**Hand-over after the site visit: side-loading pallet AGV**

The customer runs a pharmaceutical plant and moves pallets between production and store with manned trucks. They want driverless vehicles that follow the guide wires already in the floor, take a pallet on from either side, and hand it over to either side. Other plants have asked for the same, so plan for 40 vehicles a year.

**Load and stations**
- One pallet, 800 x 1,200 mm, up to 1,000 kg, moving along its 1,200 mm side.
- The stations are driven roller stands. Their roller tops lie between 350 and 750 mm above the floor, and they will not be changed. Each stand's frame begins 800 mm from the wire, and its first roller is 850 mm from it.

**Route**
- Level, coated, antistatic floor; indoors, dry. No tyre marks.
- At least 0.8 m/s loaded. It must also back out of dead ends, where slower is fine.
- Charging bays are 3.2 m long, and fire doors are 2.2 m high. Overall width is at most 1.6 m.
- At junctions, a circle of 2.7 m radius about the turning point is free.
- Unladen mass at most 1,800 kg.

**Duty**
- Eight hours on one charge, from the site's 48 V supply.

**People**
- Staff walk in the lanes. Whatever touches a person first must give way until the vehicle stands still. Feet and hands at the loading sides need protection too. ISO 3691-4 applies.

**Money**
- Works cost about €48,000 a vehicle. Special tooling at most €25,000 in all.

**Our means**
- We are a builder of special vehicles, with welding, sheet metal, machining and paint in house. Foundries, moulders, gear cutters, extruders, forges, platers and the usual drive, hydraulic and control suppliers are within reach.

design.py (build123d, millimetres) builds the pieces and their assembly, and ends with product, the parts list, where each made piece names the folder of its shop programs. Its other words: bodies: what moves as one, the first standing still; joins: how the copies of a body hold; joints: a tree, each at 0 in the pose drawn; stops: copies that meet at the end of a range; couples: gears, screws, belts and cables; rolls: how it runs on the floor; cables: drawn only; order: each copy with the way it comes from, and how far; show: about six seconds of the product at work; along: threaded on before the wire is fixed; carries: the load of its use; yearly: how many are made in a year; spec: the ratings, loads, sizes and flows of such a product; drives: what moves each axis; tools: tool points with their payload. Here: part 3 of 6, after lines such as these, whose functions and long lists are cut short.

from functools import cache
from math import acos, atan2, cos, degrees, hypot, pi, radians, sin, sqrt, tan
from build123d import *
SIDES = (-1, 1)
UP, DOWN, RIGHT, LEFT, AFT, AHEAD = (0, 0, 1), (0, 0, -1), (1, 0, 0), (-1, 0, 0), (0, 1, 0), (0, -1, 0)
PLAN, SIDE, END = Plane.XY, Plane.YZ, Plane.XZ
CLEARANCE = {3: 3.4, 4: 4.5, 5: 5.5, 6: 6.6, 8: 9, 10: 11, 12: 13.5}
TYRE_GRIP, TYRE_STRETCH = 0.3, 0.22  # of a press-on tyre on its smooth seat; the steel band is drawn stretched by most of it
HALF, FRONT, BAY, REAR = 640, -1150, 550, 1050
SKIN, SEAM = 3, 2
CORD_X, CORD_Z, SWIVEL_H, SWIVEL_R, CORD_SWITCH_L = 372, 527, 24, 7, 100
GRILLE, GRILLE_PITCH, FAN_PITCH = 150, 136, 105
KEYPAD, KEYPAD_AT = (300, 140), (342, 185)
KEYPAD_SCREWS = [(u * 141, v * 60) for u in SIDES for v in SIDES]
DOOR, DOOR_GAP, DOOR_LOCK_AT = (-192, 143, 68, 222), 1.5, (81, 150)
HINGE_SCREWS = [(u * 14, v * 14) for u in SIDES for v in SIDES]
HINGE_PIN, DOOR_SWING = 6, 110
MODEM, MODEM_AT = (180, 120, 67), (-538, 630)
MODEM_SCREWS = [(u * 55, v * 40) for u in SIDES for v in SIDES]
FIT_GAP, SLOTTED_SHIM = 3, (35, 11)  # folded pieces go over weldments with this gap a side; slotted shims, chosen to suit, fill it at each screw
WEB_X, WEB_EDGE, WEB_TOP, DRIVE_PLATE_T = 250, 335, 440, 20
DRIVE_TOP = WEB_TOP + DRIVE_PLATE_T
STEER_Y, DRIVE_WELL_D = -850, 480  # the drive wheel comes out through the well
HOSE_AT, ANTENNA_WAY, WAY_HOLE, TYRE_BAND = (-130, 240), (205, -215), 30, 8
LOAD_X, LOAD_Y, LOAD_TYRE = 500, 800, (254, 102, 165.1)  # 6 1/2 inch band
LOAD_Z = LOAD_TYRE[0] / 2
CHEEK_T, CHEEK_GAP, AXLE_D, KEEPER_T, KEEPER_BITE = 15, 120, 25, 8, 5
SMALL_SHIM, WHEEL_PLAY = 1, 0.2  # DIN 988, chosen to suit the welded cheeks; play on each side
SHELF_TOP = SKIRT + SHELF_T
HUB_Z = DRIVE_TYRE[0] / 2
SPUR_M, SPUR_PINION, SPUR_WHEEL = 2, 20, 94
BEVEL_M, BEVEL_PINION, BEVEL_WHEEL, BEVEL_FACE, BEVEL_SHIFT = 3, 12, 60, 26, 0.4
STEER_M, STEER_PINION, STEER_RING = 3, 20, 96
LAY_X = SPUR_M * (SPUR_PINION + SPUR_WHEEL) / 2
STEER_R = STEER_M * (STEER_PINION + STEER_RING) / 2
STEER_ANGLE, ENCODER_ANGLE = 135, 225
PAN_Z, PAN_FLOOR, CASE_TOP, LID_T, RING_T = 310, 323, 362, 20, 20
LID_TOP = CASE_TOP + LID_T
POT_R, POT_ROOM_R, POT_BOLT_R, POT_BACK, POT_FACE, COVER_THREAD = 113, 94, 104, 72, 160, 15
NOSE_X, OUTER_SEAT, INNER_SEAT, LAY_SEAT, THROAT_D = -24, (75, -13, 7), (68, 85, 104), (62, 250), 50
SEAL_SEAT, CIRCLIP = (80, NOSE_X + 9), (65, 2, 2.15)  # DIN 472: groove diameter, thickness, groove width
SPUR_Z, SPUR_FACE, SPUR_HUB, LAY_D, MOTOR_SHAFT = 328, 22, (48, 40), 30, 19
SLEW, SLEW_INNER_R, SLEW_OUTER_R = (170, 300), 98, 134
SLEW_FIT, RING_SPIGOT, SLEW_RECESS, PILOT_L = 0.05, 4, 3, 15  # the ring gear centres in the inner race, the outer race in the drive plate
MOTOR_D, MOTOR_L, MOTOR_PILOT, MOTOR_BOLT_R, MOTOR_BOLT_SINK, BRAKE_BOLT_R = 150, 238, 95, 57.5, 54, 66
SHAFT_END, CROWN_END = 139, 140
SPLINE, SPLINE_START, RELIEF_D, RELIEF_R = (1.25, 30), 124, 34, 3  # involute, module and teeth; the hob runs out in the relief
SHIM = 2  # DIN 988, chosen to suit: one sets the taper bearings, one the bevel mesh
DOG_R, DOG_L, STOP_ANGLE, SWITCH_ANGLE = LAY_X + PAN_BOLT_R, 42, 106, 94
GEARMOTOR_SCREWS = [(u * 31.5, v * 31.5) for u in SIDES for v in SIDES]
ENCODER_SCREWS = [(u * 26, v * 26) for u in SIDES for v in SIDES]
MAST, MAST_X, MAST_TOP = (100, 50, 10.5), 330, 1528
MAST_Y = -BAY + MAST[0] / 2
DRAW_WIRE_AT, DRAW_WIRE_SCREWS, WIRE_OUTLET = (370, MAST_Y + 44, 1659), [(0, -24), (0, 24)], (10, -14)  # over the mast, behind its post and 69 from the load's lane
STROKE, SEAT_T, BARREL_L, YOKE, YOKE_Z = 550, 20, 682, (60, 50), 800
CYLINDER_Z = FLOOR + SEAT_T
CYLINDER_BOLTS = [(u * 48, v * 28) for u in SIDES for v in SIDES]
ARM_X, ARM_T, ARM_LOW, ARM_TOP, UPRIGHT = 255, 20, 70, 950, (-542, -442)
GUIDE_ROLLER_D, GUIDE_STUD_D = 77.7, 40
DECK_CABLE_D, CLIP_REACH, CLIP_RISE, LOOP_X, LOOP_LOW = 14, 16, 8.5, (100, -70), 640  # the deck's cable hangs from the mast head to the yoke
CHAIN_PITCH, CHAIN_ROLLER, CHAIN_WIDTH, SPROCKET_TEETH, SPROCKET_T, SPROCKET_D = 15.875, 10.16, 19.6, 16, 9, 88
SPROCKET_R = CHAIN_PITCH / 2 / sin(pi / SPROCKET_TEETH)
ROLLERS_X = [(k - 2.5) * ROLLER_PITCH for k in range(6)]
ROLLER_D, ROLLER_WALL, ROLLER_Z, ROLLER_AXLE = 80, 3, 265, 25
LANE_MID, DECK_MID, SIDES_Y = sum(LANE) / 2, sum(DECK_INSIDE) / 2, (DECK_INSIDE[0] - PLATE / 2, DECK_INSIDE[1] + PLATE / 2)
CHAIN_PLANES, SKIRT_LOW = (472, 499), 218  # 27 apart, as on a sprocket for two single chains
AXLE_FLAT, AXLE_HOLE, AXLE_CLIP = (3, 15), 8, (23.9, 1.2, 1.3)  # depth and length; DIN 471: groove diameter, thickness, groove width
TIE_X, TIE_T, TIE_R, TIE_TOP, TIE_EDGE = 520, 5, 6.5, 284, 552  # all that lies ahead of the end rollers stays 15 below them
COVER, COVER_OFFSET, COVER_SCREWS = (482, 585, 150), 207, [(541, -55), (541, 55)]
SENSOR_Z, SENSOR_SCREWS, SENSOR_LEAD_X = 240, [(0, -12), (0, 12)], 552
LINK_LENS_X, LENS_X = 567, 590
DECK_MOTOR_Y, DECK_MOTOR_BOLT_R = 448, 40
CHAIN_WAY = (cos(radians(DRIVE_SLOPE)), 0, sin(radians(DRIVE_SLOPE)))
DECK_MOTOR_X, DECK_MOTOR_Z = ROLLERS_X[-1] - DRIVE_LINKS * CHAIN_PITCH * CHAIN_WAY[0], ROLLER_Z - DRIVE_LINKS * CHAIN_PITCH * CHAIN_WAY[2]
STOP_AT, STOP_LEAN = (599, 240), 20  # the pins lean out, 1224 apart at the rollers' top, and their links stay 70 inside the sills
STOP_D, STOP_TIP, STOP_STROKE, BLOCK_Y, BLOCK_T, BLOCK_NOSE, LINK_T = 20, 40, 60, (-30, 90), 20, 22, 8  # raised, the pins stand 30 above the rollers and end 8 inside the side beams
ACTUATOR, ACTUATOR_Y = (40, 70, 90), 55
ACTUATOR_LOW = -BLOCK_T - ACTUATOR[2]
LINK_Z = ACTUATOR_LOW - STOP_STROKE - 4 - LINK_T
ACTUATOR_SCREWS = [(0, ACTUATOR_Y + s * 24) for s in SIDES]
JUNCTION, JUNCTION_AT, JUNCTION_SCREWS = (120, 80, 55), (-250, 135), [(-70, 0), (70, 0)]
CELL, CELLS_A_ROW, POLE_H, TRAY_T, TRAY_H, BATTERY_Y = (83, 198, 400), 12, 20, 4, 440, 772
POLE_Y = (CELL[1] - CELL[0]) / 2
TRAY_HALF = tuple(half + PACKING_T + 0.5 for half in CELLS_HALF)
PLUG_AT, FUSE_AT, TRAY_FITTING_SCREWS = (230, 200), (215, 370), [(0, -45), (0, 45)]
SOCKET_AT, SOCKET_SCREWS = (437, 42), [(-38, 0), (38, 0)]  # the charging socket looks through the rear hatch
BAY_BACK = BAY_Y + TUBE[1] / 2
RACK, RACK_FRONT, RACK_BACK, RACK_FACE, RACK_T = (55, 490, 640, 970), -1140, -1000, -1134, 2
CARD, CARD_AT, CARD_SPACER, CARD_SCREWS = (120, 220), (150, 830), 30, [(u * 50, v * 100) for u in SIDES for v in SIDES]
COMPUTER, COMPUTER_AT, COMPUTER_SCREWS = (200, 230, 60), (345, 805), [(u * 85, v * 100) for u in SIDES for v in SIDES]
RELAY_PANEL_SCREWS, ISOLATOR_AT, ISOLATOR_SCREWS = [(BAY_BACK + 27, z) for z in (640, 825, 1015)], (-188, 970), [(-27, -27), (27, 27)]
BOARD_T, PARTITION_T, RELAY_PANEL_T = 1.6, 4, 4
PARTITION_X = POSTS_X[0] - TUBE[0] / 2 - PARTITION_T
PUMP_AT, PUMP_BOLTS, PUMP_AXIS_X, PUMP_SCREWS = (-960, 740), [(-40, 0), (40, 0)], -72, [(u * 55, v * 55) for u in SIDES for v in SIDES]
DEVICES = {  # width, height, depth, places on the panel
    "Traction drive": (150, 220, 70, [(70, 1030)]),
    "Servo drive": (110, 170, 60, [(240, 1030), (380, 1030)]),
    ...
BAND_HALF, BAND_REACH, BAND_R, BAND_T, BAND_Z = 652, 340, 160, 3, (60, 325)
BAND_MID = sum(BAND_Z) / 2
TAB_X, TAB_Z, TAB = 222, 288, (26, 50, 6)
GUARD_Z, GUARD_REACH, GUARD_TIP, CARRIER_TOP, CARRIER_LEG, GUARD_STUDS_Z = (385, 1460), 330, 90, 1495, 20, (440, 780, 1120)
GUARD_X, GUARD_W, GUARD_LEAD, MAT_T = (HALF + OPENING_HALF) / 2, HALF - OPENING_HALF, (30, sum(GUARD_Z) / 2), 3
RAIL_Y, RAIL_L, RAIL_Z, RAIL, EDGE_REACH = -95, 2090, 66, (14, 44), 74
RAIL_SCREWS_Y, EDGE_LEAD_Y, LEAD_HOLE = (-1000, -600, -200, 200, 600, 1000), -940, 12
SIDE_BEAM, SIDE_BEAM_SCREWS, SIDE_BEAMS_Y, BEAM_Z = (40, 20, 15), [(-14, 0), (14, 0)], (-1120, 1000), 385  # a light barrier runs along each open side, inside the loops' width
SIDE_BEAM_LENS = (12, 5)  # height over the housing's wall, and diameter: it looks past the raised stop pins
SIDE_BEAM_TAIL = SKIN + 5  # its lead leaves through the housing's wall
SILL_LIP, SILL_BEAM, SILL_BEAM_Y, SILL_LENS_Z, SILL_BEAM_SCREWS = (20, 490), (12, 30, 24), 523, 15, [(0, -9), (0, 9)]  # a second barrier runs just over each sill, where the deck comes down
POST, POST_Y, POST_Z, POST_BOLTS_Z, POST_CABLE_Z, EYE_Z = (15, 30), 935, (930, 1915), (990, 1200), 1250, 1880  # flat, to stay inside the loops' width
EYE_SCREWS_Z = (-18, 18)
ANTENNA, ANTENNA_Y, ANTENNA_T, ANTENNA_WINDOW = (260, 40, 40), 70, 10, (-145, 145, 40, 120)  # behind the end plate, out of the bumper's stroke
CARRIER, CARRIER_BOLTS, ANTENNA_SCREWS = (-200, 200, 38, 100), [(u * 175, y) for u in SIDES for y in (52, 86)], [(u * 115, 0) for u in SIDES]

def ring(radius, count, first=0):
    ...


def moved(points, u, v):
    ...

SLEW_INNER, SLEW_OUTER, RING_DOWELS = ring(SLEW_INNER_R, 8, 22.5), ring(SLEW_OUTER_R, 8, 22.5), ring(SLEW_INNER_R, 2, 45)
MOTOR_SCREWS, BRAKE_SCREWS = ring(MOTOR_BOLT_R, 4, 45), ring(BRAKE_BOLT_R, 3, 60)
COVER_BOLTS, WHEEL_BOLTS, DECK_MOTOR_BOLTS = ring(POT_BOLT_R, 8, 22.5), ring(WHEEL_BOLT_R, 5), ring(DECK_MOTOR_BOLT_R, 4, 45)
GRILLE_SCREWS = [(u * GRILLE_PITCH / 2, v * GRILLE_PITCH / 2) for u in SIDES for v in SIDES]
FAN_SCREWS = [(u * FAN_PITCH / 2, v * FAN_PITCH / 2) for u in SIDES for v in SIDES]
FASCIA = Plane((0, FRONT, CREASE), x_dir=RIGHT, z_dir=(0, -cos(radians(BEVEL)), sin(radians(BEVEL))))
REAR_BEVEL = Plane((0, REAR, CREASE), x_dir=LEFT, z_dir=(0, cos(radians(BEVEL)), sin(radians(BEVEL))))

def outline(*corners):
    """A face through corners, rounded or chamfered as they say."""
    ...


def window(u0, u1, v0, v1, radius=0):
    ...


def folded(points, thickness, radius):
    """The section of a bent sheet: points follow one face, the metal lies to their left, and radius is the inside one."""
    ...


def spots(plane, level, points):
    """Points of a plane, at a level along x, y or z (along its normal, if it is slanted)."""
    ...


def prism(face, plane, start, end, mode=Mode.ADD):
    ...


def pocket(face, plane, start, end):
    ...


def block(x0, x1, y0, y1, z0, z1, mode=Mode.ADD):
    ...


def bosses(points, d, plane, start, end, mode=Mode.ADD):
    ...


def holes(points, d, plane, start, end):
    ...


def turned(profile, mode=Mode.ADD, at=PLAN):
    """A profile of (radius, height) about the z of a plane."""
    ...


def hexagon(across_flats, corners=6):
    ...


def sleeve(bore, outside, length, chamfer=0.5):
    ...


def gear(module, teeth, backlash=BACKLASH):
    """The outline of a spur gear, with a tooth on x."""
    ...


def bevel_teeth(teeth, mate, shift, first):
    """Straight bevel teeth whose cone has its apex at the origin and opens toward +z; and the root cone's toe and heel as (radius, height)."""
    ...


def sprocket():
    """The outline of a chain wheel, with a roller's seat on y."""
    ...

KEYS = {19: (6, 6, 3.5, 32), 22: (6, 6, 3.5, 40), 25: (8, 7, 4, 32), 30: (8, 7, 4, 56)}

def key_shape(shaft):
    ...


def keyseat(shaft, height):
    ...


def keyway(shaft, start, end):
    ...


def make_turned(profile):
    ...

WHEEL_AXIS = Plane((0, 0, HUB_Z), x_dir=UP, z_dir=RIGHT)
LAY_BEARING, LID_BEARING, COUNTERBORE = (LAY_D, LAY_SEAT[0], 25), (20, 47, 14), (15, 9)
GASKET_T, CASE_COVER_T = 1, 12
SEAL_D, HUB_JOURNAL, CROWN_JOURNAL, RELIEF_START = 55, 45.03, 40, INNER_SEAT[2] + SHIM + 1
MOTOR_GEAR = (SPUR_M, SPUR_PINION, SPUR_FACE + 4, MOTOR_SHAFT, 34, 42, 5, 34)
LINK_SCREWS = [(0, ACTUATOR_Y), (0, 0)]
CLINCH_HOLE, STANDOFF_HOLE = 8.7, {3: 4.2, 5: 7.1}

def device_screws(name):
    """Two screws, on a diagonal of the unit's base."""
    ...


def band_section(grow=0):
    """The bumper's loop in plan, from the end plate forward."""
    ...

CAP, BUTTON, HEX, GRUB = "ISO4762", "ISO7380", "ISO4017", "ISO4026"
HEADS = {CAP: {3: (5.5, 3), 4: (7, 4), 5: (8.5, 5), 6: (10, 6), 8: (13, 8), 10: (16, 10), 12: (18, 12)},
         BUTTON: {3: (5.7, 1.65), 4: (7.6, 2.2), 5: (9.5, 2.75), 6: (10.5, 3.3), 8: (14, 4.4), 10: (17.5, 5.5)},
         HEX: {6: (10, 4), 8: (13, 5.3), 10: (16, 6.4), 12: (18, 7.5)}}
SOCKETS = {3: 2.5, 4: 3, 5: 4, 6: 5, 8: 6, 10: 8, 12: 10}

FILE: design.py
@cache
def make_screw(kind, d, length):
    tip = min(0.6, 0.12 * d)
    with BuildPart() as screw:
        turned([(0, -length), (d / 2, -length, -tip), (d / 2, 0), (0, 0)])
        if kind == GRUB:
            pocket(hexagon(d / 2), PLAN, -d / 2, 0)
        else:
            across, high = HEADS[kind][d]
            if kind == HEX:
                prism(hexagon(across), PLAN, 0, high)
            elif kind == CAP:
                turned([(0, 0), (across / 2, 0), (across / 2, high, -0.1 * d), (0, high)])
                pocket(hexagon(SOCKETS[d]), PLAN, 0.45 * high, high)
            else:
                turned([(0, 0), (across / 2, 0), (across / 2, 0.15 * high), (0.44 * across, 0.45 * high), (0.22 * across, high), (0, high)])
                pocket(hexagon(0.6 * d), PLAN, 0.4 * high, high)
    return screw.part


def make_nut(d, across, high, corners=6):
    with BuildPart() as nut:
        prism(hexagon(across, corners), PLAN, 0, high)
        holes([(0, 0)], d, PLAN, 0, high)
    return nut.part


def make_nylon_nut():
    with BuildPart() as nut:
        prism(hexagon(10), PLAN, 0, 5.2)
        turned([(0, 5.2), (4.7, 5.2), (4.7, 7, -0.7), (0, 7)])
        holes([(0, 0)], 6, PLAN, 0, 7)
    return nut.part


def make_sleeve(bore, outside, length, chamfer=0):
    return make_turned(sleeve(bore, outside, length, chamfer))


def make_dowel(d, length):
    return make_turned([(0, 0), (d / 2, 0, -0.8), (d / 2, length, -0.8), (0, length)])


def make_circlip(bore, outside, thickness):
    with BuildPart() as clip:
        turned(sleeve(bore, outside, thickness, 0))
        block(-bore / 12, bore / 12, 0, outside, 0, thickness, Mode.SUBTRACT)
    return clip.part


def make_slotted_shim():
    half, slot = (size / 2 for size in SLOTTED_SHIM)
    with BuildPart() as shim:
        prism(window(-half, half, -half, half, 3), PLAN, 0, FIT_GAP)
        pocket(window(-slot, 2 * half, -slot, slot, slot), PLAN, 0, FIT_GAP)
    return shim.part


def make_cable_clip():
    with BuildPart() as clip:
        prism(window(-7, CLIP_REACH, -6, 6), PLAN, 0, 2)
        bosses([(CLIP_REACH, CLIP_RISE)], 2 * CLIP_RISE - 0.4, END, -6, 6)
        holes([(CLIP_REACH, CLIP_RISE)], DECK_CABLE_D, END, -6, 6)
        holes([(0, 0)], CLEARANCE[5], PLAN, 0, 2)
    return clip.part


def make_clinch_nut():
    return make_turned([(3, -0.9), (CLINCH_HOLE / 2, -0.9), (CLINCH_HOLE / 2, 0), (5.5, 0), (5.5, 4), (3, 4)])


def make_stud():
    return make_turned([(0, 0), (3, 0), (3, 16, -0.6), (0, 16)])


def make_push_rivet():
    """Its ribs are drawn as they lie folded in the hole."""
    return make_turned([(0, -14), (2.04, -14, -0.8), (2.04, 0), (4.5, 0), (4.5, 1.5, 1), (0, 1.5)])


def make_key(shaft):
    with BuildPart() as key:
        prism(key_shape(shaft), PLAN, 0, KEYS[shaft][1])
    return key.part


def ball_track(bore, outside, width, play=0):
    land, ball = bore / 2 + 0.2 * (outside - bore), 0.1 * (outside - bore)
    return [(land + play, 0), (land + play, width / 2 - ball), (land + ball + play, width / 2), (land + play, width / 2 + ball), (land + play, width)]


def make_inner_ring(bore, outside, width):
    return make_turned([(bore / 2, width, -0.3), (bore / 2, 0, -0.3), *ball_track(bore, outside, width)])


def make_outer_ring(bore, outside, width):
    return make_turned([(outside / 2, 0, -0.3), (outside / 2, width, -0.3), *ball_track(bore, outside, width, 0.05)[::-1]])


def make_tyre(outside, width, seat):
    root = seat / 2 + TYRE_BAND
    return make_turned([(root, -width / 2), (outside / 2, 5 - width / 2, 5), (outside / 2, width / 2 - 5, 5), (root, width / 2)])


def make_tyre_band(width, seat):
    return make_turned(moved([(TYRE_STRETCH / 2, -width / 2), (TYRE_BAND, -width / 2), (TYRE_BAND, width / 2), (TYRE_STRETCH / 2, width / 2)], seat / 2, 0))


def make_grommet(hole, bore, length):
    return make_turned([(bore / 2, -length), (hole / 2 + 0.25, -length, -0.5), (hole / 2 + 0.25, 0), (hole / 2 + 2.5, 0), (hole / 2 + 2.5, 2, -0.5), (bore / 2, 2, -0.5)])


# ---------------------------------------------------------------- bought units of the drive

HUB_BEARINGS = (round(HUB_JOURNAL), OUTER_SEAT[0], OUTER_SEAT[2] - OUTER_SEAT[1]), (CROWN_JOURNAL, INNER_SEAT[0], INNER_SEAT[2] - INNER_SEAT[1])
SPUR_TOP, JOURNAL = SPUR_Z + SPUR_FACE - HUB_Z, CASE_TOP - HUB_Z
SPUR_KEY_Z, LAY_THREAD_END = SPUR_TOP - (SPUR_FACE + SPUR_HUB[1]) / 2, JOURNAL - 2


def make_bevel_pinion():
    teeth, (toe, heel) = bevel_teeth(BEVEL_PINION, BEVEL_WHEEL, BEVEL_SHIFT, 0)
    shoulder, seat = LAY_SEAT[1] - SMALL_SHIM - HUB_Z, LAY_D / 2
    with BuildPart() as shaft:
        turned([(0, toe[1]), toe, heel, (heel[0], shoulder - 5), (seat + 4, shoulder - 5), (seat + 4, shoulder), (seat, shoulder), (seat, LAY_THREAD_END),
                (13, LAY_THREAD_END), (13, JOURNAL), (10, JOURNAL), (10, JOURNAL + LID_BEARING[2], -1), (0, JOURNAL + LID_BEARING[2])])
        add(teeth)
        keyseat(LAY_D, SPUR_KEY_Z)
    return shaft.part


def make_crown_wheel():
    teeth, (toe, heel) = bevel_teeth(BEVEL_WHEEL, BEVEL_PINION, -BEVEL_SHIFT, 180 / BEVEL_WHEEL)
    nose, start, seat, tips = INNER_SEAT[2] + SHIM - LAY_X, SPLINE_START - LAY_X, CROWN_END - LAY_X, SPLINE[0] * (SPLINE[1] - 1.5) / 2
    bore = CROWN_JOURNAL / 2
    with BuildPart() as wheel:
        turned([(bore, nose), (25, nose), (25, nose + 3), (31, nose + 3), (31, toe[1] + 3), (toe[0] - 3, toe[1] + 3), toe, heel, (heel[0] - 2, seat + 6), (27, seat + 6), (27, seat),
                (tips, seat), (tips, start), (bore, start)])
        add(teeth)
        pocket(gear(*SPLINE, backlash=0.05), PLAN, start, seat)
    return wheel.part


def make_shaft_seal():
    lip, rim = SEAL_D / 2, SEAL_SEAT[0] / 2
    return make_turned([(lip, 5), (lip + 1, 1), (lip + 3, 1), (lip + 3, 6), (rim - 3, 6), (rim - 3, 0), (rim, 0), (rim, 8), (lip + 0.6, 8)])


def make_oil_plug():
    with BuildPart() as plug:
        prism(hexagon(13), PLAN, 0, 10.5)
        bosses([(0, 0)], 17, PLAN, 0, 4.5)
        bosses([(0, 0)], 12, PLAN, -CASE_COVER_T, 0)
    return plug.part


def make_breather():
    with BuildPart() as plug:
        prism(hexagon(17), PLAN, 0, 7)
        turned([(0, -CASE_COVER_T), (6, -CASE_COVER_T), (6, 10), (9, 10), (9, 18, 2), (0, 18)])
        holes([(0, 0)], 4, PLAN, -CASE_COVER_T, 10)
        holes([(0, 8.5)], 2, SIDE, -6, 6)
    return plug.part


def make_slewing_inner():
    with BuildPart() as race:
        turned([(SLEW[0] / 2, 0), (116, 0), (116, 14), (121, 19), (116, 24), (116, 36), (SLEW[0] / 2, 36)])
        holes(SLEW_INNER, CLEARANCE[12], PLAN, 0, 36)
    return race.part


SLEW_TOP = WEB_TOP + SLEW_RECESS - LID_TOP - RING_T


def make_slewing_outer():
    outside = (SLEW[1] - SLEW_FIT) / 2
    with BuildPart() as race:
        turned([(116.1, 2), (outside, 2), (outside, SLEW_TOP, -0.5), (116.1, SLEW_TOP), (116.1, 24), (121.1, 19), (116.1, 14)])
        holes(SLEW_OUTER, 12, PLAN, 2, SLEW_TOP)
    return race.part


PINION_LOW = SPUR_Z - 2 - LID_TOP
MOTOR_KEY_Z, BRAKE_KEY_Z, BRAKE_H, TERMINAL_Z = PINION_LOW + 20, MOTOR_L + 21, 66, 185
MOTOR_SHAFT_R, BRAKE_HUB = MOTOR_SHAFT / 2 - 0.01, (4, 38)


def make_traction_stator():
    with BuildPart() as stator:
        turned([(11.1, -3), (MOTOR_PILOT / 2 - 0.02, -3), (MOTOR_PILOT / 2 - 0.02, 0), (MOTOR_D / 2, 0), (MOTOR_D / 2, 24), (68, 28), (68, MOTOR_L - 28), (MOTOR_D / 2, MOTOR_L - 24),
                (MOTOR_D / 2, MOTOR_L, -3), (11.1, MOTOR_L), (11.1, 200), (40, 200), (40, 30), (11.1, 30)])
        with Locations((0, 0, MOTOR_L / 2)), PolarLocations(70, 15, 40, 300):
            Box(8, 5, MOTOR_L - 50)
        block(60, 76, -20, 20, TERMINAL_Z - 40, TERMINAL_Z + 25)
        holes(MOTOR_SCREWS, CLEARANCE[8], PLAN, 0, MOTOR_L)
        holes(MOTOR_SCREWS, COUNTERBORE[0], PLAN, MOTOR_L - MOTOR_BOLT_SINK, MOTOR_L)
        holes(BRAKE_SCREWS, 6, PLAN, MOTOR_L - 18, MOTOR_L)
    return stator.part


def make_traction_rotor():
    collar = PINION_LOW + MOTOR_GEAR[5]
    with BuildPart() as rotor:
        turned([(0, PINION_LOW), (MOTOR_SHAFT_R, PINION_LOW, -0.5), (MOTOR_SHAFT_R, collar), (11.05, collar), (11.05, 30.1), (39.5, 30.1), (39.5, 199.9), (11.05, 199.9), (11.05, MOTOR_L),
                (MOTOR_SHAFT_R, MOTOR_L), (MOTOR_SHAFT_R, MOTOR_L + 41, -0.5), (0, MOTOR_L + 41)])
        keyseat(MOTOR_SHAFT, MOTOR_KEY_Z)
        keyseat(MOTOR_SHAFT, BRAKE_KEY_Z)
    return rotor.part


def make_brake():
    """Its hand release points at the front opening; the lever is drawn at rest, in one with the magnet."""
    lever_z = 44
    with BuildPart() as brake:
        prism(folded([(-81, 10), (-81, -81), (81, -81), (81, 10)], 4, 60), PLAN, lever_z - 9, lever_z + 9)
        for s in SIDES:
            bosses([(0, lever_z)], 10, SIDE, s * 70, s * 84)
        turned([(0, 79), (5, 79), (5, 115), (12, 115, 5), (12, 140, 8), (0, 140)], at=Plane((0, 0, lever_z), z_dir=AHEAD))
        turned([(18, 0), (75, 0), (75, 8), (72, 8), (72, 20), (75, 20), (75, BRAKE_H, -2), (18, BRAKE_H), (18, 20), (59, 20), (59, 8), (18, 8)])
        holes(BRAKE_SCREWS, CLEARANCE[6], PLAN, 0, BRAKE_H)
    return brake.part


def make_brake_disc():
    (low, high), bore = BRAKE_HUB, MOTOR_SHAFT / 2
    with BuildPart() as disc:
        turned([(bore, low), (17, low), (17, 8.1), (57.5, 8.1), (57.5, 19.9), (17, 19.9), (17, high), (bore, high)])
        keyway(MOTOR_SHAFT, low, high)
    return disc.part


PINION_Z = LID_TOP + 2
STEER_SHAFT = PINION_Z - DRIVE_TOP
GEARMOTOR_L, ENCODER_L = 260, 65


def make_steering_gearmotor():
    with BuildPart() as unit:
        prism(window(-40, 40, -40, 40, 6), PLAN, 0, 10)
        turned([(0, -PILOT_L), (24.97, -PILOT_L, -1), (24.97, 0), (36, 0), (36, 110), (38, 110), (38, GEARMOTOR_L, -4), (0, GEARMOTOR_L)])
        turned([(0, -PILOT_L), (11.05, -PILOT_L), (11.05, 20), (20, 20), (20, 40), (0, 40)], Mode.SUBTRACT)
        bosses([(0, 0)], 24, PLAN, GEARMOTOR_L, GEARMOTOR_L + 20)
        holes(GEARMOTOR_SCREWS, CLEARANCE[6], PLAN, 0, 10)
    return unit.part


def make_steering_output():
    with BuildPart() as shaft:
        turned([(0, STEER_SHAFT), (10.99, STEER_SHAFT, -1), (10.99, 20.1), (19.9, 20.1), (19.9, 39.9), (0, 39.9)])
        keyseat(22, STEER_SHAFT + 26)
    return shaft.part


def make_encoder():
    with BuildPart() as unit:
        prism(window(-32, 32, -32, 32, 4), PLAN, 0, 5)
        turned([(0, -PILOT_L), (17.97, -PILOT_L, -1), (17.97, 0), (29, 0), (29, ENCODER_L, -2), (0, ENCODER_L)])
        turned([(0, -PILOT_L), (5.05, -PILOT_L), (5.05, 10), (10, 10), (10, 20), (0, 20)], Mode.SUBTRACT)
        bosses([(0, 0)], 18, PLAN, ENCODER_L, ENCODER_L + 15)
        holes(ENCODER_SCREWS, CLEARANCE[5], PLAN, 0, 5)
    return unit.part


def make_encoder_shaft():
    with BuildPart() as shaft:
        turned([(0, STEER_SHAFT + 10), (4.98, STEER_SHAFT + 10, -0.5), (4.98, 10.1), (9.9, 10.1), (9.9, 19.9), (0, 19.9)])
        block(-6, -4, -5, 5, STEER_SHAFT, STEER_SHAFT + 44, Mode.SUBTRACT)
    return shaft.part


SWITCH_TIP = LID_TOP + DOG_L + HEADS[CAP][8][1] + 2 - DRIVE_TOP  # set 2 mm above the dog's screw


def make_proximity_switch():
    return make_turned([(0, SWITCH_TIP), (6, SWITCH_TIP), (6, 26), (4.5, 26), (4.5, 40), (0, 40)])

# ---------------------------------------------------------------- bought units of lift and deck

# The cylinder stands between two ball joints, so that it takes no side load from a seat welded out of square or a mast that leans under load
FOOT_T, BARREL_LOW, COLLAR, PORT_Z, TORQUE_PIN = 15, 39, (49, 67), 80, [(22, 0)]
BALL_R, BALL_NECK_R, BALL_DEPTH, BALL_LIP, ROD_TOP, STUD_L = 16, 10, 22, 7, YOKE_Z - CYLINDER_Z, YOKE[1] + 16


def ball(height, radius, mode=Mode.ADD):
    with Locations((0, 0, height)):
        Sphere(radius, mode=mode)


def make_cylinder_foot():
    with BuildPart() as foot:
        prism(window(-60, 60, -40, 40, 8), PLAN, 0, FOOT_T)
        bosses([(0, 0)], 52, PLAN, FOOT_T, BALL_DEPTH + BALL_LIP)
        bosses(TORQUE_PIN, 6, PLAN, FOOT_T, BARREL_LOW + 4)  # keeps the port toward its hose
        ball(BALL_DEPTH, BALL_R + 0.05, Mode.SUBTRACT)
        holes(CYLINDER_BOLTS, CLEARANCE[10], PLAN, 0, FOOT_T)
    return foot.part


def make_cylinder_barrel():
    with BuildPart() as barrel:
        turned([(0, BALL_DEPTH), (BALL_NECK_R, BALL_DEPTH), (BALL_NECK_R, BARREL_LOW), (30, BARREL_LOW), (30, BARREL_L - 60), (34, BARREL_L - 56), (34, BARREL_L, -3), (0, BARREL_L)])
        ball(BALL_DEPTH, BALL_R)
        bosses([(0, PORT_Z)], 24, SIDE, -48, 0)
        turned([(0, COLLAR[0]), (25, COLLAR[0]), (25, COLLAR[1] + STROKE), (20.05, COLLAR[1] + STROKE), (20.05, BARREL_L), (0, BARREL_L)], Mode.SUBTRACT)
        holes(TORQUE_PIN, 9, PLAN, BARREL_LOW, BARREL_LOW + 6)
    return barrel.part


def make_plunger():
    end, centre = BARREL_L + 6, ROD_TOP - BALL_DEPTH
    with BuildPart() as plunger:
        turned([(0, COLLAR[0]), (24.9, COLLAR[0]), (24.9, COLLAR[1]), (20, COLLAR[1]), (20, end, -2), (BALL_NECK_R, end), (BALL_NECK_R, centre), (0, centre)])
        holes(ring(25, 4, 45), 8, PLAN, *COLLAR)  # the oil passes the guide collar
        ball(centre, BALL_R)
    return plunger.part


def make_rod_socket():
    with BuildPart() as socket:
        prism(hexagon(46), PLAN, ROD_TOP - BALL_DEPTH - BALL_LIP, ROD_TOP)
        turned([(0, ROD_TOP), (6, ROD_TOP), (6, ROD_TOP + STUD_L, -1), (0, ROD_TOP + STUD_L)])
        ball(ROD_TOP - BALL_DEPTH, BALL_R + 0.05, Mode.SUBTRACT)
    return socket.part


def make_guide_stud():
    """Welded in bare; its roller and the cap with the axial roller go back on after painting."""
    return make_turned([(0, -11.5), (GUIDE_STUD_D / 2, -11.5, -1.5), (GUIDE_STUD_D / 2, 0), (27, 0), (27, 17), (22.5, 17), (22.5, 40.2), (14, 40.2), (14, 22), (0, 22)])


def make_guide_cap():
    reach = MAST_X - MAST[2] - ARM_X - ARM_T - 0.2  # set by the axial roller's eccentric
    return make_turned([(0, 23), (14, 23, -1), (14, 40.2), (27, 40.2), (27, 41.5), (12, 41.5), (10, reach), (0, reach)])


def make_guide_roller():
    return make_turned([(22.55, 17.1), (GUIDE_ROLLER_D / 2, 17.1, -2), (GUIDE_ROLLER_D / 2, 40.1, -2), (22.55, 40.1)])


def make_pump_manifold():
    with BuildPart() as manifold:
        block(-140, 0, -65, 65, -40, 40)
        block(-108, -52, -112, -65, -30, 30)
        bosses([(-88, 5)], 30, SIDE, -185, -108)
        bosses([(-80, -88)], 20, PLAN, -85, 55)
        bosses([(-110, 0)], 22, END, 65, 85)
        holes(PUMP_BOLTS, 10, SIDE, -22, 0)
        for s in SIDES:
            holes(moved(PUMP_SCREWS, PUMP_AXIS_X, 0), 6, PLAN, s * 40, s * 26)
    return manifold.part


def make_pump_motor():
    with BuildPart() as motor:
        turned([(0, 0), (60, 0), (60, 14), (57, 14), (57, 165), (59, 165), (59, 200, -6), (0, 200)])
        bosses([(-20, 0), (20, 0)], 12, PLAN, 200, 218)
        prism(window(-64, 64, -64, 64, 9), PLAN, 0, 6)
        holes(PUMP_SCREWS, CLEARANCE[6], PLAN, 0, 6)
    return motor.part


def make_oil_tank():
    with BuildPart() as tank:
        turned([(0, -210), (63, -210, 15), (63, 0), (0, 0)])
        prism(window(-64, 64, -64, 64, 9), PLAN, -6, 0)
        bosses([(35, -45)], 24, END, -100, -40)
        bosses([(35, -92)], 32, PLAN, -58, -15)  # filler and breather
        turned([(0, -207), (60, -207, 12), (60, -6), (45, -6), (45, 0), (0, 0)], Mode.SUBTRACT)
        holes(PUMP_SCREWS, CLEARANCE[6], PLAN, -6, 0)
    return tank.part


def make_draw_wire_encoder():
    with BuildPart() as unit:
        prism(window(-80, 0, -41, 41, 10), SIDE, -30, 30)
        bosses([(-40, -4)], 58, SIDE, -100, -30)
        bosses([(-40, 10)], 18, SIDE, -118, -100)
        bosses([WIRE_OUTLET], 14, PLAN, -58, -41)
        holes(DRAW_WIRE_SCREWS, 5, END, -12, 0)
    return unit.part


def make_chain(links):
    """A closed loop round two chain wheels, the first at the origin and the second along x."""
    wrap, span = ring(SPROCKET_R, SPROCKET_TEETH, 90)[:SPROCKET_TEETH // 2 + 1], links * CHAIN_PITCH
    half = wrap + [(k * CHAIN_PITCH, -SPROCKET_R) for k in range(1, links)]
    pins = half + [(span - x, -y) for x, y in half]
    with BuildPart() as chain:
        bosses(pins, CHAIN_ROLLER, PLAN, -CHAIN_WIDTH / 2, CHAIN_WIDTH / 2)
        for first, side in ((0, 5.7), (1, 7.5)):
            pairs = list(zip(pins, pins[1:] + pins[:1]))[first::2]
            with Locations(*[Pos((a[0] + b[0]) / 2, (a[1] + b[1]) / 2, s * side) * Rot(0, 0, degrees(atan2(b[1] - a[1], b[0] - a[0]))) for a, b in pairs for s in SIDES]):
                add(make_chain_plate())
    return chain.part


@cache
def make_chain_plate():
    with BuildPart() as plate:
        prism(window(-CHAIN_PITCH / 2 - 7, CHAIN_PITCH / 2 + 7, -7, 7, 7), PLAN, -0.8, 0.8)
    return plate.part


DECK_SHAFT = CHAIN_PLANES[1] - DECK_MOTOR_Y
DECK_KEY_Z, DECK_MOTOR_L = DECK_SHAFT - 14, 350


def make_deck_gearmotor():
    with BuildPart() as unit:
        turned([(0, -DECK_MOTOR_L), (42, -DECK_MOTOR_L, -4), (42, -300), (47, -300), (47, -110), (50, -110), (50, 0), (25, 0), (25, 5), (12.55, 5), (12.55, -20), (22, -20), (22, -40), (0, -40)])
        bosses([(0, 0)], 22, PLAN, -DECK_MOTOR_L - 18, -DECK_MOTOR_L)
        holes(DECK_MOTOR_BOLTS, 8, PLAN, -16, 0)
    return unit.part


def make_deck_output():
    with BuildPart() as shaft:
        turned([(0, -39.9), (21.9, -39.9), (21.9, -20.1), (12.49, -20.1), (12.49, DECK_SHAFT + 4, -1), (0, DECK_SHAFT + 4)])
        keyseat(25, DECK_KEY_Z)
    return shaft.part


def make_motor_sprocket():
    with BuildPart() as wheel:
        prism(sprocket(), PLAN, -SPROCKET_T / 2, SPROCKET_T / 2)
        bosses([(0, 0)], 45, PLAN, -32, 0)
        holes([(0, 0)], 25, PLAN, -32, SPROCKET_T)
        keyway(25, -32, SPROCKET_T)
        holes([(0, -16)], 6, SIDE, -30, 0)
    return wheel.part


def make_actuator_case():
    low, rod = ACTUATOR_LOW, LINK_SCREWS[:1]
    with BuildPart() as case:
        prism(Pos(0, ACTUATOR_Y) * window(-ACTUATOR[0] / 2, ACTUATOR[0] / 2, -ACTUATOR[1] / 2, ACTUATOR[1] / 2, 8), PLAN, low, -BLOCK_T)
        holes(rod, 12.1, PLAN, low, low + 8)
        holes(rod, 16, PLAN, low + 8, low + 24 + STOP_STROKE)
        holes(ACTUATOR_SCREWS, 5, PLAN, -BLOCK_T - 14, -BLOCK_T)
    return case.part


def make_actuator_rod():
    with BuildPart() as rod:
        bosses(LINK_SCREWS[:1], 12, PLAN, LINK_Z + LINK_T, ACTUATOR_LOW + 8)
        bosses(LINK_SCREWS[:1], 15.9, PLAN, ACTUATOR_LOW + 8, ACTUATOR_LOW + 24)
        holes(LINK_SCREWS[:1], 6, PLAN, LINK_Z + LINK_T, LINK_Z + LINK_T + 14)
    return rod.part


def make_deck_sensor(looks_up):
    root, lens = TIE_X + TIE_T, LENS_X if looks_up else LINK_LENS_X
    with BuildPart() as sensor:
        prism(window(root, lens + 12, SENSOR_Z - 22, SENSOR_Z + 28, 3), END, -18, 18)
        if looks_up:
            bosses([(lens, 0)], 14, PLAN, SENSOR_Z, SENSOR_Z + 36)
        else:
            bosses([(-8, SENSOR_Z + 8), (8, SENSOR_Z + 8)], 12, SIDE, lens, lens + 15)
        holes(moved(SENSOR_SCREWS, 0, SENSOR_Z), 4, SIDE, root, root + 10)
    return sensor.part


# ---------------------------------------------------------------- bought electrics and fittings

POLES, LINK_H = [(0, -POLE_Y), (0, POLE_Y)], 8


def make_cell():
    with BuildPart() as cell:
        prism(outline((0.1 - CELL[0] / 2, 0, -4), (CELL[0] / 2 - 0.1, 0, -4), (CELL[0] / 2 - 0.1, CELL[2]), (0.1 - CELL[0] / 2, CELL[2])), END, 0.1 - CELL[1] / 2, CELL[1] / 2 - 0.1)
        bosses(POLES, 26, PLAN, CELL[2], CELL[2] + POLE_H)
        bosses([(0, 0)], 38, PLAN, CELL[2], CELL[2] + 24)
        holes(POLES, 10, PLAN, CELL[2] + 3, CELL[2] + POLE_H)
    return cell.part


def make_cell_link():
    eyes = [(s * CELL[0] / 2, 0) for s in SIDES]
    with BuildPart() as link:
        block(-CELL[0] / 2, CELL[0] / 2, -8, 8, 0, LINK_H)
        bosses(eyes, 32, PLAN, 0, LINK_H)
        holes(eyes, CLEARANCE[10], PLAN, 0, LINK_H)
    return link.part


def make_cable_lug():
    """Moulded over with its lead, like the links: only the contact face is bare, and the pole screw seals it in."""
    with BuildPart() as lug:
        bosses([(0, 0)], 32, PLAN, 0, LINK_H)
        block(-28, 0, -8, 8, 0, LINK_H)
        bosses([(-28, 0)], 20, PLAN, 0, 36)
        holes([(0, 0)], CLEARANCE[10], PLAN, 0, LINK_H)
    return lug.part


def make_tray_fitting(width, depth):
    with BuildPart() as unit:
        prism(window(-width / 2, width / 2, -54, 54, 4), PLAN, 0, 6)
        prism(window(-width / 2, width / 2, -36, 36, 4), PLAN, 0, depth)
        holes(TRAY_FITTING_SCREWS, CLEARANCE[4], PLAN, 0, 6)
    return unit.part


def make_charging_socket():
    with BuildPart() as socket:
        prism(window(-46, 46, -14, 14, 4), PLAN, 0, 6)
        prism(window(-27, 27, -14, 14, 4), PLAN, 0, 68)
        holes([(-15, 0), (15, 0)], 11, PLAN, 40, 68)
        holes([(u * 4, v * 7) for u in SIDES for v in SIDES], 4, PLAN, 50, 68)
        holes(SOCKET_SCREWS, CLEARANCE[4], PLAN, 0, 6)
    return socket.part


def make_water_coupling():
    with BuildPart() as coupling:
        prism(window(-46, 46, -14, 14, 4), PLAN, 0, 6)
        block(-12, 12, -14, 14, 6, 36)
        turned([(3, 36), (9, 36), (9, 52), (6, 52), (6, 66, -1), (3, 66)])
        holes(SOCKET_SCREWS, CLEARANCE[4], PLAN, 0, 6)
    return coupling.part


def make_device(name):
    width, height, depth, _ = DEVICES[name]
    x, y = width / 2, height / 2 - 16
    with BuildPart() as unit:
        prism(window(-x, x, -height / 2, height / 2, 3), PLAN, 0, 4)
        block(-x, x, -y, y, 0, depth)
        if name == "Terminal strip":
            with Locations((0, 0, depth)), GridLocations(13, 0, 39, 1):
                Box(1.5, height, 24, mode=Mode.SUBTRACT)
        elif name == "Contactor":
            bosses([(-18, 20), (18, 20)], 14, PLAN, depth, depth + 14)
        elif name == "Fuse block":
            with Locations((0, 0, depth)), GridLocations(width / 3, 0, 2, 1):
                Box(3, height, 30, mode=Mode.SUBTRACT)
        elif name in ("Safety relay", "Edge monitor"):
            for s in SIDES:
                block(-x, x, s * y, s * (y - 12), depth - 30, depth, Mode.SUBTRACT)
        elif name == "Precharge unit":
            block(-x, 0, -y, y, depth - 15, depth, Mode.SUBTRACT)
        elif name == "Horn":
            holes([(0, 0)], 36, PLAN, depth - 15, depth)
        else:
            with Locations((0, 20, depth)), GridLocations(12, 0, width // 12 - 1, 1):
                Box(6, 2 * y - 50, 30, mode=Mode.SUBTRACT)
            block(15 - x, x - 15, 6 - y, 26 - y, depth, depth + 12)
        holes(device_screws(name), CLEARANCE[5], PLAN, 0, 4)
    return unit.part


def make_junction_box():
    length, width, depth = JUNCTION
    with BuildPart() as box:
        prism(window(-length / 2, length / 2, -width / 2, width / 2, 6), PLAN, 0, depth)
        prism(window(-length / 2 - 20, length / 2 + 20, -10, 10, 10), PLAN, 0, 4)
        holes(JUNCTION_SCREWS, CLEARANCE[5], PLAN, 0, 4)
    return box.part


def make_isolator():
    with BuildPart() as switch:
        prism(window(-35, 35, -35, 35, 8), PLAN, 0, 4)
        turned([(0, -35), (24, -35), (24, 0), (27, 0), (27, 24, 5), (0, 24)])
        prism(window(-26, 26, -7, 7, 6), PLAN, 24, 42)
        holes(ISOLATOR_SCREWS, CLEARANCE[4], PLAN, 0, 4)
    return switch.part


def make_computer():
    with BuildPart() as unit:
        prism(window(-COMPUTER[0] / 2, COMPUTER[0] / 2, -COMPUTER[1] / 2, COMPUTER[1] / 2, 4), PLAN, 0, COMPUTER[2])
        with Locations((0, 0, COMPUTER[2])), GridLocations(14, 0, 12, 1):
            Box(8, COMPUTER[1], 20, mode=Mode.SUBTRACT)
        holes(COMPUTER_SCREWS, 4, PLAN, 0, 10)
    return unit.part


def make_spacer(d, across, length):
    with BuildPart() as spacer:
        prism(hexagon(across), PLAN, 0, length)
        holes([(0, 0)], d, PLAN, 0, 10)
        holes([(0, 0)], d, PLAN, length - 10, length)
    return spacer.part


NECK, TAIL = 16, 40
FITTINGS = {  # the head of each, above its 22 mm neck
    "Stop button": [(15, 0), (15, 16), (9, 18), (9, 28), (21, 28), (21, 46, 9), (0, 48)],
    "Lamp": [(34, 0), (34, 10), (32, 10), (30, 52, 6), (0, 52)],
    "Radio aerial": [(28, 0), (28, 62, 27), (0, 62)],
    "Push button": [(15, 0), (15, 12, -2), (11, 12), (11, 15, 1), (0, 15)],
    "Key switch": [(24, 0), (22, 8, 2), (13, 8), (13, 16, 2), (0, 16)],
    "Rack plug": [(21, 0), (21, 5), (17, 5), (17, 26), (9, 34), (0, 34)],
    "Cord swivel": [(14, 0), (14, 8, -1), (3, 8), (3, SWIVEL_H), (0, SWIVEL_H)],
}


def eye(height):
    with Locations(Pos(0, 0, height) * Rot(0, 90, 0)):
        Torus(7, 2.5)


def make_fitting(name):
    with BuildPart() as fitting:
        turned([(0, -TAIL), (9.5, -TAIL), (9.5, -NECK), (11, -NECK), (11, 0), *FITTINGS[name]])
        if name == "Cord swivel":
            ball(SWIVEL_H, SWIVEL_R)
        if name == "Rack plug":
            prism(window(-24, 24, -24, 24, 4), PLAN, 0, 3)
            bosses(ring(27, 4, 45), 5.5, PLAN, 3, 5)
        if name == "Key switch":
            top = FITTINGS[name][-1][1]
            block(-1, 1, -6, 6, top - 3, top, Mode.SUBTRACT)
    return fitting.part


def make_cord_switch():
    """Swings on the ball of its swivel into the line of the cord, along z, so that the whole pull acts on its stem. Its leads pass through the ball."""
    with BuildPart() as switch:
        ball(0, SWIVEL_R + 3)
        turned([(0, 0), (6, 0), (6, CORD_SWITCH_L - 18, -1), (2, CORD_SWITCH_L - 18), (2, CORD_SWITCH_L - 7), (0, CORD_SWITCH_L - 7)])
        eye(CORD_SWITCH_L)
        ball(0, SWIVEL_R + 0.05, Mode.SUBTRACT)
        block(-2 * SWIVEL_R, -4, -10, 10, -10, 10, Mode.SUBTRACT)  # the socket's mouth
    return switch.part


def make_door_lock():
    with BuildPart() as lock:
        turned([(6.05, -NECK), (11, -NECK), (11, 0), (13, 0), (12, 4), (6.05, 4)])
        pocket(window(-1.5, 9, -9, 1.5) & window(-9, 9, -9, 9, 9), PLAN, -8.1, -3.9)
    return lock.part


def make_lock_plug():
    with BuildPart() as plug:
        bosses([(0, 0)], 12, PLAN, -NECK - 1, 4)
        block(-4, 4, -4, 4, -NECK - 4, -NECK)
        block(0, 8.5, -1.5, 1.5, -8, -4)
        block(-1, 1, -4, 4, 1, 4, Mode.SUBTRACT)
    return plug.part


def make_lock_cam():
    tongue = -SKIN - 0.1
    with BuildPart() as cam:
        prism(folded([(DOOR[1] - DOOR_LOCK_AT[0] + 12, tongue), (20, tongue), (20, -NECK - 1), (-10, -NECK - 1)], 3, 2), END, -9, 9)
        block(-4, 4, -4, 4, -NECK - 4, -NECK, Mode.SUBTRACT)
    return cam.part


def hinge_half(side, knuckles):
    prism(window(side * 6, side * 23, -23, 23, 3), PLAN, 0, 3)
    for start, end in knuckles:
        block(0, side * 10, start, end, 0, 3)
        bosses([(0, HINGE_PIN)], 11, END, start, end)
    holes([p for p in HINGE_SCREWS if p[0] * side > 0], CLEARANCE[3], PLAN, 0, 3)


def make_hinge_leaf():
    with BuildPart() as leaf:
        hinge_half(-1, [(-20, -8.1), (8.1, 20)])
        bosses([(0, HINGE_PIN)], 5, END, -20, 20)
    return leaf.part


def make_hinge_flap():
    with BuildPart() as flap:
        hinge_half(1, [(-8, 8)])
        prism(Pos(0, HINGE_PIN) * Rot(0, 0, -DOOR_SWING) * window(-10, 0, 3 - HINGE_PIN, 1), END, -8, 8)  # meets the leaf when the door is open
        holes([(0, HINGE_PIN)], 5.1, END, -8, 8)
    return flap.part


def make_small_button():
    return make_turned([(0, -20), (6, -20), (6, 0), (8, 0), (8, 4), (5, 4), (5, 10, 1), (0, 10)])


def make_led():
    with BuildPart() as led:
        turned([(0, 0), (2.9, 0), (2.9, 1), (2.5, 1), (2.5, 8.6, 2.4), (0, 8.6)])
        block(-1.5, 1.5, -0.25, 0.25, -4, 0)
    return led.part


WHITE_KEYS = [(-118, -16), (-95, -16), (-31, 52), (-55, 29), (-31, 29), (-55, 5), (-31, 5), (10, 42), (34, 42), (134, 42)] + [(35 + 22 * i, 8 - 20 * k) for i in range(5) for k in range(4)]
LAMP_KEYS = [(-118, 50), (-95, 50), (-118, 28), (-95, 28), (-118, 6), (-95, 6)]
ROCKERS = [(-106, -45), (-43, -45)]
DISPLAY = (54, 118, 32, 52)


def key_caps(points, start, end, mode=Mode.ADD):
    with Locations(*[(u, v, (start + end) / 2) for u, v in points]):
        Box(17, 15, end - start, mode=mode)


def key_mat(points, level, mode=Mode.ADD):
    us, vs = [p[0] for p in points], [p[1] for p in points]
    block(max(min(us), -124), min(max(us), 128), min(vs), max(vs), level, level + 1, mode)
    key_caps(points, level, 10, mode)


def make_keypad():
    with BuildPart() as case:
        prism(window(-KEYPAD[0] / 2, KEYPAD[0] / 2, -KEYPAD[1] / 2, KEYPAD[1] / 2, 4), PLAN, 0, 8)
        prism(window(-128, 128, -48, 48, 4), PLAN, -35, 0)
        for at in ROCKERS:
            prism(Pos(at) * window(-20, 20, -6, 6, 3), PLAN, 8, 11)
        key_mat(WHITE_KEYS, 4.5, Mode.SUBTRACT)
        key_mat(LAMP_KEYS, 6.5, Mode.SUBTRACT)
        block(*DISPLAY, 6.5, 8, Mode.SUBTRACT)
        holes(KEYPAD_SCREWS, 3, PLAN, 0, 6.5)
    return case.part


def make_key_mat(points, level):
    with BuildPart() as mat:
        key_mat(points, level)
    return mat.part


def make_display():
    with BuildPart() as display:
        block(*DISPLAY, 6.5, 8.4)
    return display.part


def make_modem():
    with BuildPart() as modem:
        prism(window(-MODEM[0] / 2, MODEM[0] / 2, -MODEM[1] / 2, MODEM[1] / 2, 6), PLAN, 0, MODEM[2])
        chamfer(modem.edges().group_by(Axis.Z)[-1], 3)
        holes(MODEM_SCREWS, 4, PLAN, 0, 10)
    return modem.part


def make_grille():
    with BuildPart() as grille:
        prism(window(-GRILLE / 2, GRILLE / 2, -GRILLE / 2, GRILLE / 2, 6), PLAN, 0, 6)
        with Locations((0, 0, 3)), GridLocations(0, 10, 1, 11):
            Box(96, 4, 6, mode=Mode.SUBTRACT)
        holes(GRILLE_SCREWS, CLEARANCE[3], PLAN, 0, 6)
        holes(FAN_SCREWS, 6, PLAN, 0, 4)
    return grille.part


FAN_T = 32


def make_fan():
    with BuildPart() as fan:
        prism(window(-60, 60, -60, 60, 6), PLAN, 0, FAN_T)
        holes([(0, 0)], 114, PLAN, 0, FAN_T)
        bosses([(0, 0)], 46, PLAN, 2, FAN_T)
        with Locations((0, 0, FAN_T / 2)), PolarLocations(39, 7):
            Box(38, 2, 26, rotation=(45, 0, 0))
        holes(FAN_SCREWS, CLEARANCE[4], PLAN, 0, FAN_T)
    return fan.part


def make_fan_guard():
    with BuildPart() as guard:
        for radius in range(10, 60, 8):
            turned([(radius - 1, 0), (radius + 1, 0), (radius + 1, 2), (radius - 1, 2)])
        with Locations((0, 0, 1)), PolarLocations(41, 4, 45):
            Box(62, 2, 2)
        bosses(FAN_SCREWS, 9, PLAN, 0, 2)
        holes(FAN_SCREWS, CLEARANCE[3], PLAN, 0, 2)
    return guard.part


def make_antenna():
    with BuildPart() as antenna:
        prism(window(-ANTENNA[0] / 2, ANTENNA[0] / 2, -ANTENNA[1] / 2, ANTENNA[1] / 2, 6), PLAN, 0, ANTENNA[2])
        holes(ANTENNA_SCREWS, 6, PLAN, 0, 14)
    return antenna.part


def make_height_sensor():
    """Its lens looks along x: ahead, past the open side of the bay, where a load that is too high cuts the beam as it comes in."""
    with BuildPart() as sensor:
        prism(window(-15, 15, -26, 26, 5), PLAN, 0, 31)
        bosses([(0, 18)], 20, SIDE, 0, 20)
        bosses([(0, 0)], 22, PLAN, 31, 42)
        holes([(0, z) for z in EYE_SCREWS_Z], CLEARANCE[3], PLAN, 0, 31)
    return sensor.part


def make_eye_bolt():
    with BuildPart() as bolt:
        turned([(0, -BAND_T - TAB[2]), (3, -BAND_T - TAB[2]), (3, 0), (8, 0), (8, 4), (0, 4)])
        eye(10)
    return bolt.part


def make_edge_trim():
    with BuildPart() as trim:
        prism(band_section(3), PLAN, -8, 4)
        pocket(band_section(-0.2), PLAN, -8, 0)
    return trim.part


def make_safety_edge():
    half = RAIL[1] / 2
    side = [(3.1, 7), (3.1, half - 3), (RAIL[0] - 2, half - 3), (RAIL[0] - 2, half - 3.8), (RAIL[0], half - 3.8), (RAIL[0], half), (EDGE_REACH, half - 3, 17)]
    with BuildPart() as edge:
        prism(outline((8, -7), (8, 7), *side, *[(u, -v, *r) for u, v, *r in side[::-1]]), END, -RAIL_L / 2, RAIL_L / 2)
        pocket(window(RAIL[0] + 8, EDGE_REACH - 5, 8 - half, half - 8, 12), END, -RAIL_L / 2, RAIL_L / 2)
    return edge.part


def make_contact_strip():
    """Covers the guard's whole nose, so that the first touch trips it."""
    with BuildPart() as strip:
        prism(window(-GUARD_TIP / 2, GUARD_TIP / 2, *GUARD_Z, 3), END, -GUARD_REACH, MAT_T - GUARD_REACH)
    return strip.part


def make_sill_beam():
    width, length, height = SILL_BEAM
    with BuildPart() as sensor:
        prism(window(-width / 2, width / 2, -length / 2, length / 2, 2), PLAN, 0, height)
        bosses([(0, SILL_LENS_Z)], 7, END, -length / 2 - 2, -length / 2)
        holes(SILL_BEAM_SCREWS, CLEARANCE[4], PLAN, 0, height)
    return sensor.part


def make_side_beam():
    length, width, depth = SIDE_BEAM
    with BuildPart() as sensor:
        prism(window(-length / 2, length / 2, -width / 2, width / 2, 2), PLAN, 0, depth)
        bosses([(0, SIDE_BEAM_LENS[0])], SIDE_BEAM_LENS[1], SIDE, length / 2, length / 2 + 2)
        bosses([(0, 0)], LEAD_HOLE - 1, PLAN, -SIDE_BEAM_TAIL, 0)
        holes(SIDE_BEAM_SCREWS, CLEARANCE[3], PLAN, 0, depth)
        holes(SIDE_BEAM_SCREWS, 6, PLAN, depth - HEADS[CAP][3][1], depth)
    return sensor.part


# ---------------------------------------------------------------- where each copy stands

def facing(point, way, across=None):
    """A place whose z points along way, and whose x lies level where it can."""
    across = across or (RIGHT if abs(Vector(way).X) < 0.5 else AFT)
    return Plane(point, x_dir=across, z_dir=way).location


def on(plane, level, points, way, frames=(Location(),)):
    return [frame * facing(p, way) for frame in frames for p in spots(plane, level, points)]


def on_sides(level, points, way=1):
    """On both sides of the vehicle, pointing outward (1) or inward (-1)."""
    return [place for s in SIDES for place in on(SIDE, s * level, points, (s * way, 0, 0))]


def on_rollers(*levels):
    return [facing((x, y, ROLLER_Z), AFT) for x in ROLLERS_X for y in levels]


def along_cord(start, end):
    """A place whose z follows a cord, and whose x points away from the panel."""
    way, out = (end - start).normalized(), Vector(0, end.Y - start.Y, 0)
    return Plane(start, x_dir=out - way * out.dot(way), z_dir=way).location


def key_at(shaft, height):
    return facing((shaft / 2 - KEYS[shaft][2], 0, height), RIGHT)


def grub_at(shaft_r, length, height):
    return facing((-shaft_r - length, 0, height), LEFT)


HALF_TURN, FLIP = Rot(0, 0, 180), Rot(0, 180, 0)
BOTH = [HALF_TURN, Location()]
DRIVE = Pos(0, STEER_Y, 0)
WHEEL = DRIVE * WHEEL_AXIS.location
LAY = DRIVE * Pos(LAY_X, 0, HUB_Z)
MOTOR = DRIVE * Pos(0, 0, LID_TOP)
ROTOR = MOTOR * Rot(0, 0, 180 / SPUR_PINION)
GEARMOTOR, ENCODER = (DRIVE * Rot(0, 0, angle) * Pos(STEER_R, 0, DRIVE_TOP) for angle in (STEER_ANGLE, ENCODER_ANGLE))
GEARMOTOR_SHAFT, ENCODER_SHAFT = (unit * Rot(0, 0, 180 + 180 / STEER_PINION) for unit in (GEARMOTOR, ENCODER))
COVER_X = POT_FACE + 0.85 * GASKET_T
LOAD = [Pos(0, LOAD_Y, LOAD_Z) * turn * Pos(LOAD_X, 0, 0) for turn in BOTH]
LOAD_AXES = [wheel * facing((0, 0, 0), RIGHT, UP) for wheel in LOAD]
KEEPER_X = -CHEEK_GAP / 2 - CHEEK_T
CYLINDER = Pos(0, MAST_Y, CYLINDER_Z)
DECK_ENDS = [Pos(0, DECK_MID, 0) * turn for turn in BOTH]
STOPS = [Pos(0, LANE_MID, 0) * turn * Pos(STOP_AT[0], 0, STOP_AT[1]) * Rot(0, STOP_LEAN, 0) for turn in BOTH]
COVERS = [end * Pos(0, s * COVER_OFFSET, 0) for end in DECK_ENDS for s in SIDES]
DECK_MOTOR = facing((DECK_MOTOR_X, DECK_MOTOR_Y, DECK_MOTOR_Z), AFT)
DECK_OUTPUT = facing((DECK_MOTOR_X, DECK_MOTOR_Y, DECK_MOTOR_Z), AFT, CHAIN_WAY)
AXLE_SEATS, FLAT_Z = [(x, y) for x in ROLLERS_X for y in SIDES_Y], ROLLER_Z + ROLLER_AXLE / 2 - AXLE_FLAT[0]
BATTERY = Pos(0, BATTERY_Y, SHELF_TOP)
CELLS_X = [((CELLS_A_ROW - 1) / 2 - k) * CELL[0] for k in range(CELLS_A_ROW)]
POLE_TOP, POLE_IN, POLE_OUT = TRAY_T + CELL[2] + POLE_H, CELL[1] / 2 - POLE_Y, CELL[1] / 2 + POLE_Y
TRAY_BACK = TRAY_HALF[1] + TRAY_T
ENDS = [Pos(0, FRONT, 0), Pos(0, REAR, 0) * HALF_TURN]
CORNERS = [end * Pos(0, 0, BAND_MID) * flip for end in ENDS for flip in (FLIP, Location())]
CORDS = [((end * Pos(s * CORD_X, -SWIVEL_H, CORD_Z)).position, (end * Pos(-s * TAB_X, BAND_T - BAND_REACH + 17, TAB_Z)).position) for end, way in zip(ENDS, (1, -1)) for s in SIDES[::way]]
GUARDS = [Pos(s * GUARD_X, FRONT, 0) for s in SIDES]
RAILS = [Pos(0, RAIL_Y, RAIL_Z) * turn * Pos(HALF, 0, 0) for turn in BOTH]
POSTS = [Pos(0, POST_Y, 0) * turn * Pos(HALF + POST[0] / 2, 0, 0) for turn in BOTH]
PUMP = Pos(PARTITION_X, *PUMP_AT)
KEYPAD_PLACE = FASCIA.location * Pos(KEYPAD_AT)
RELAY_FACE = BAY_BACK - 10 + RELAY_PANEL_T
CARD_Y = RACK_FACE + RACK_T + CARD_SPACER
FRONT_OUT, REAR_OUT = FASCIA.z_dir, REAR_BEVEL.z_dir
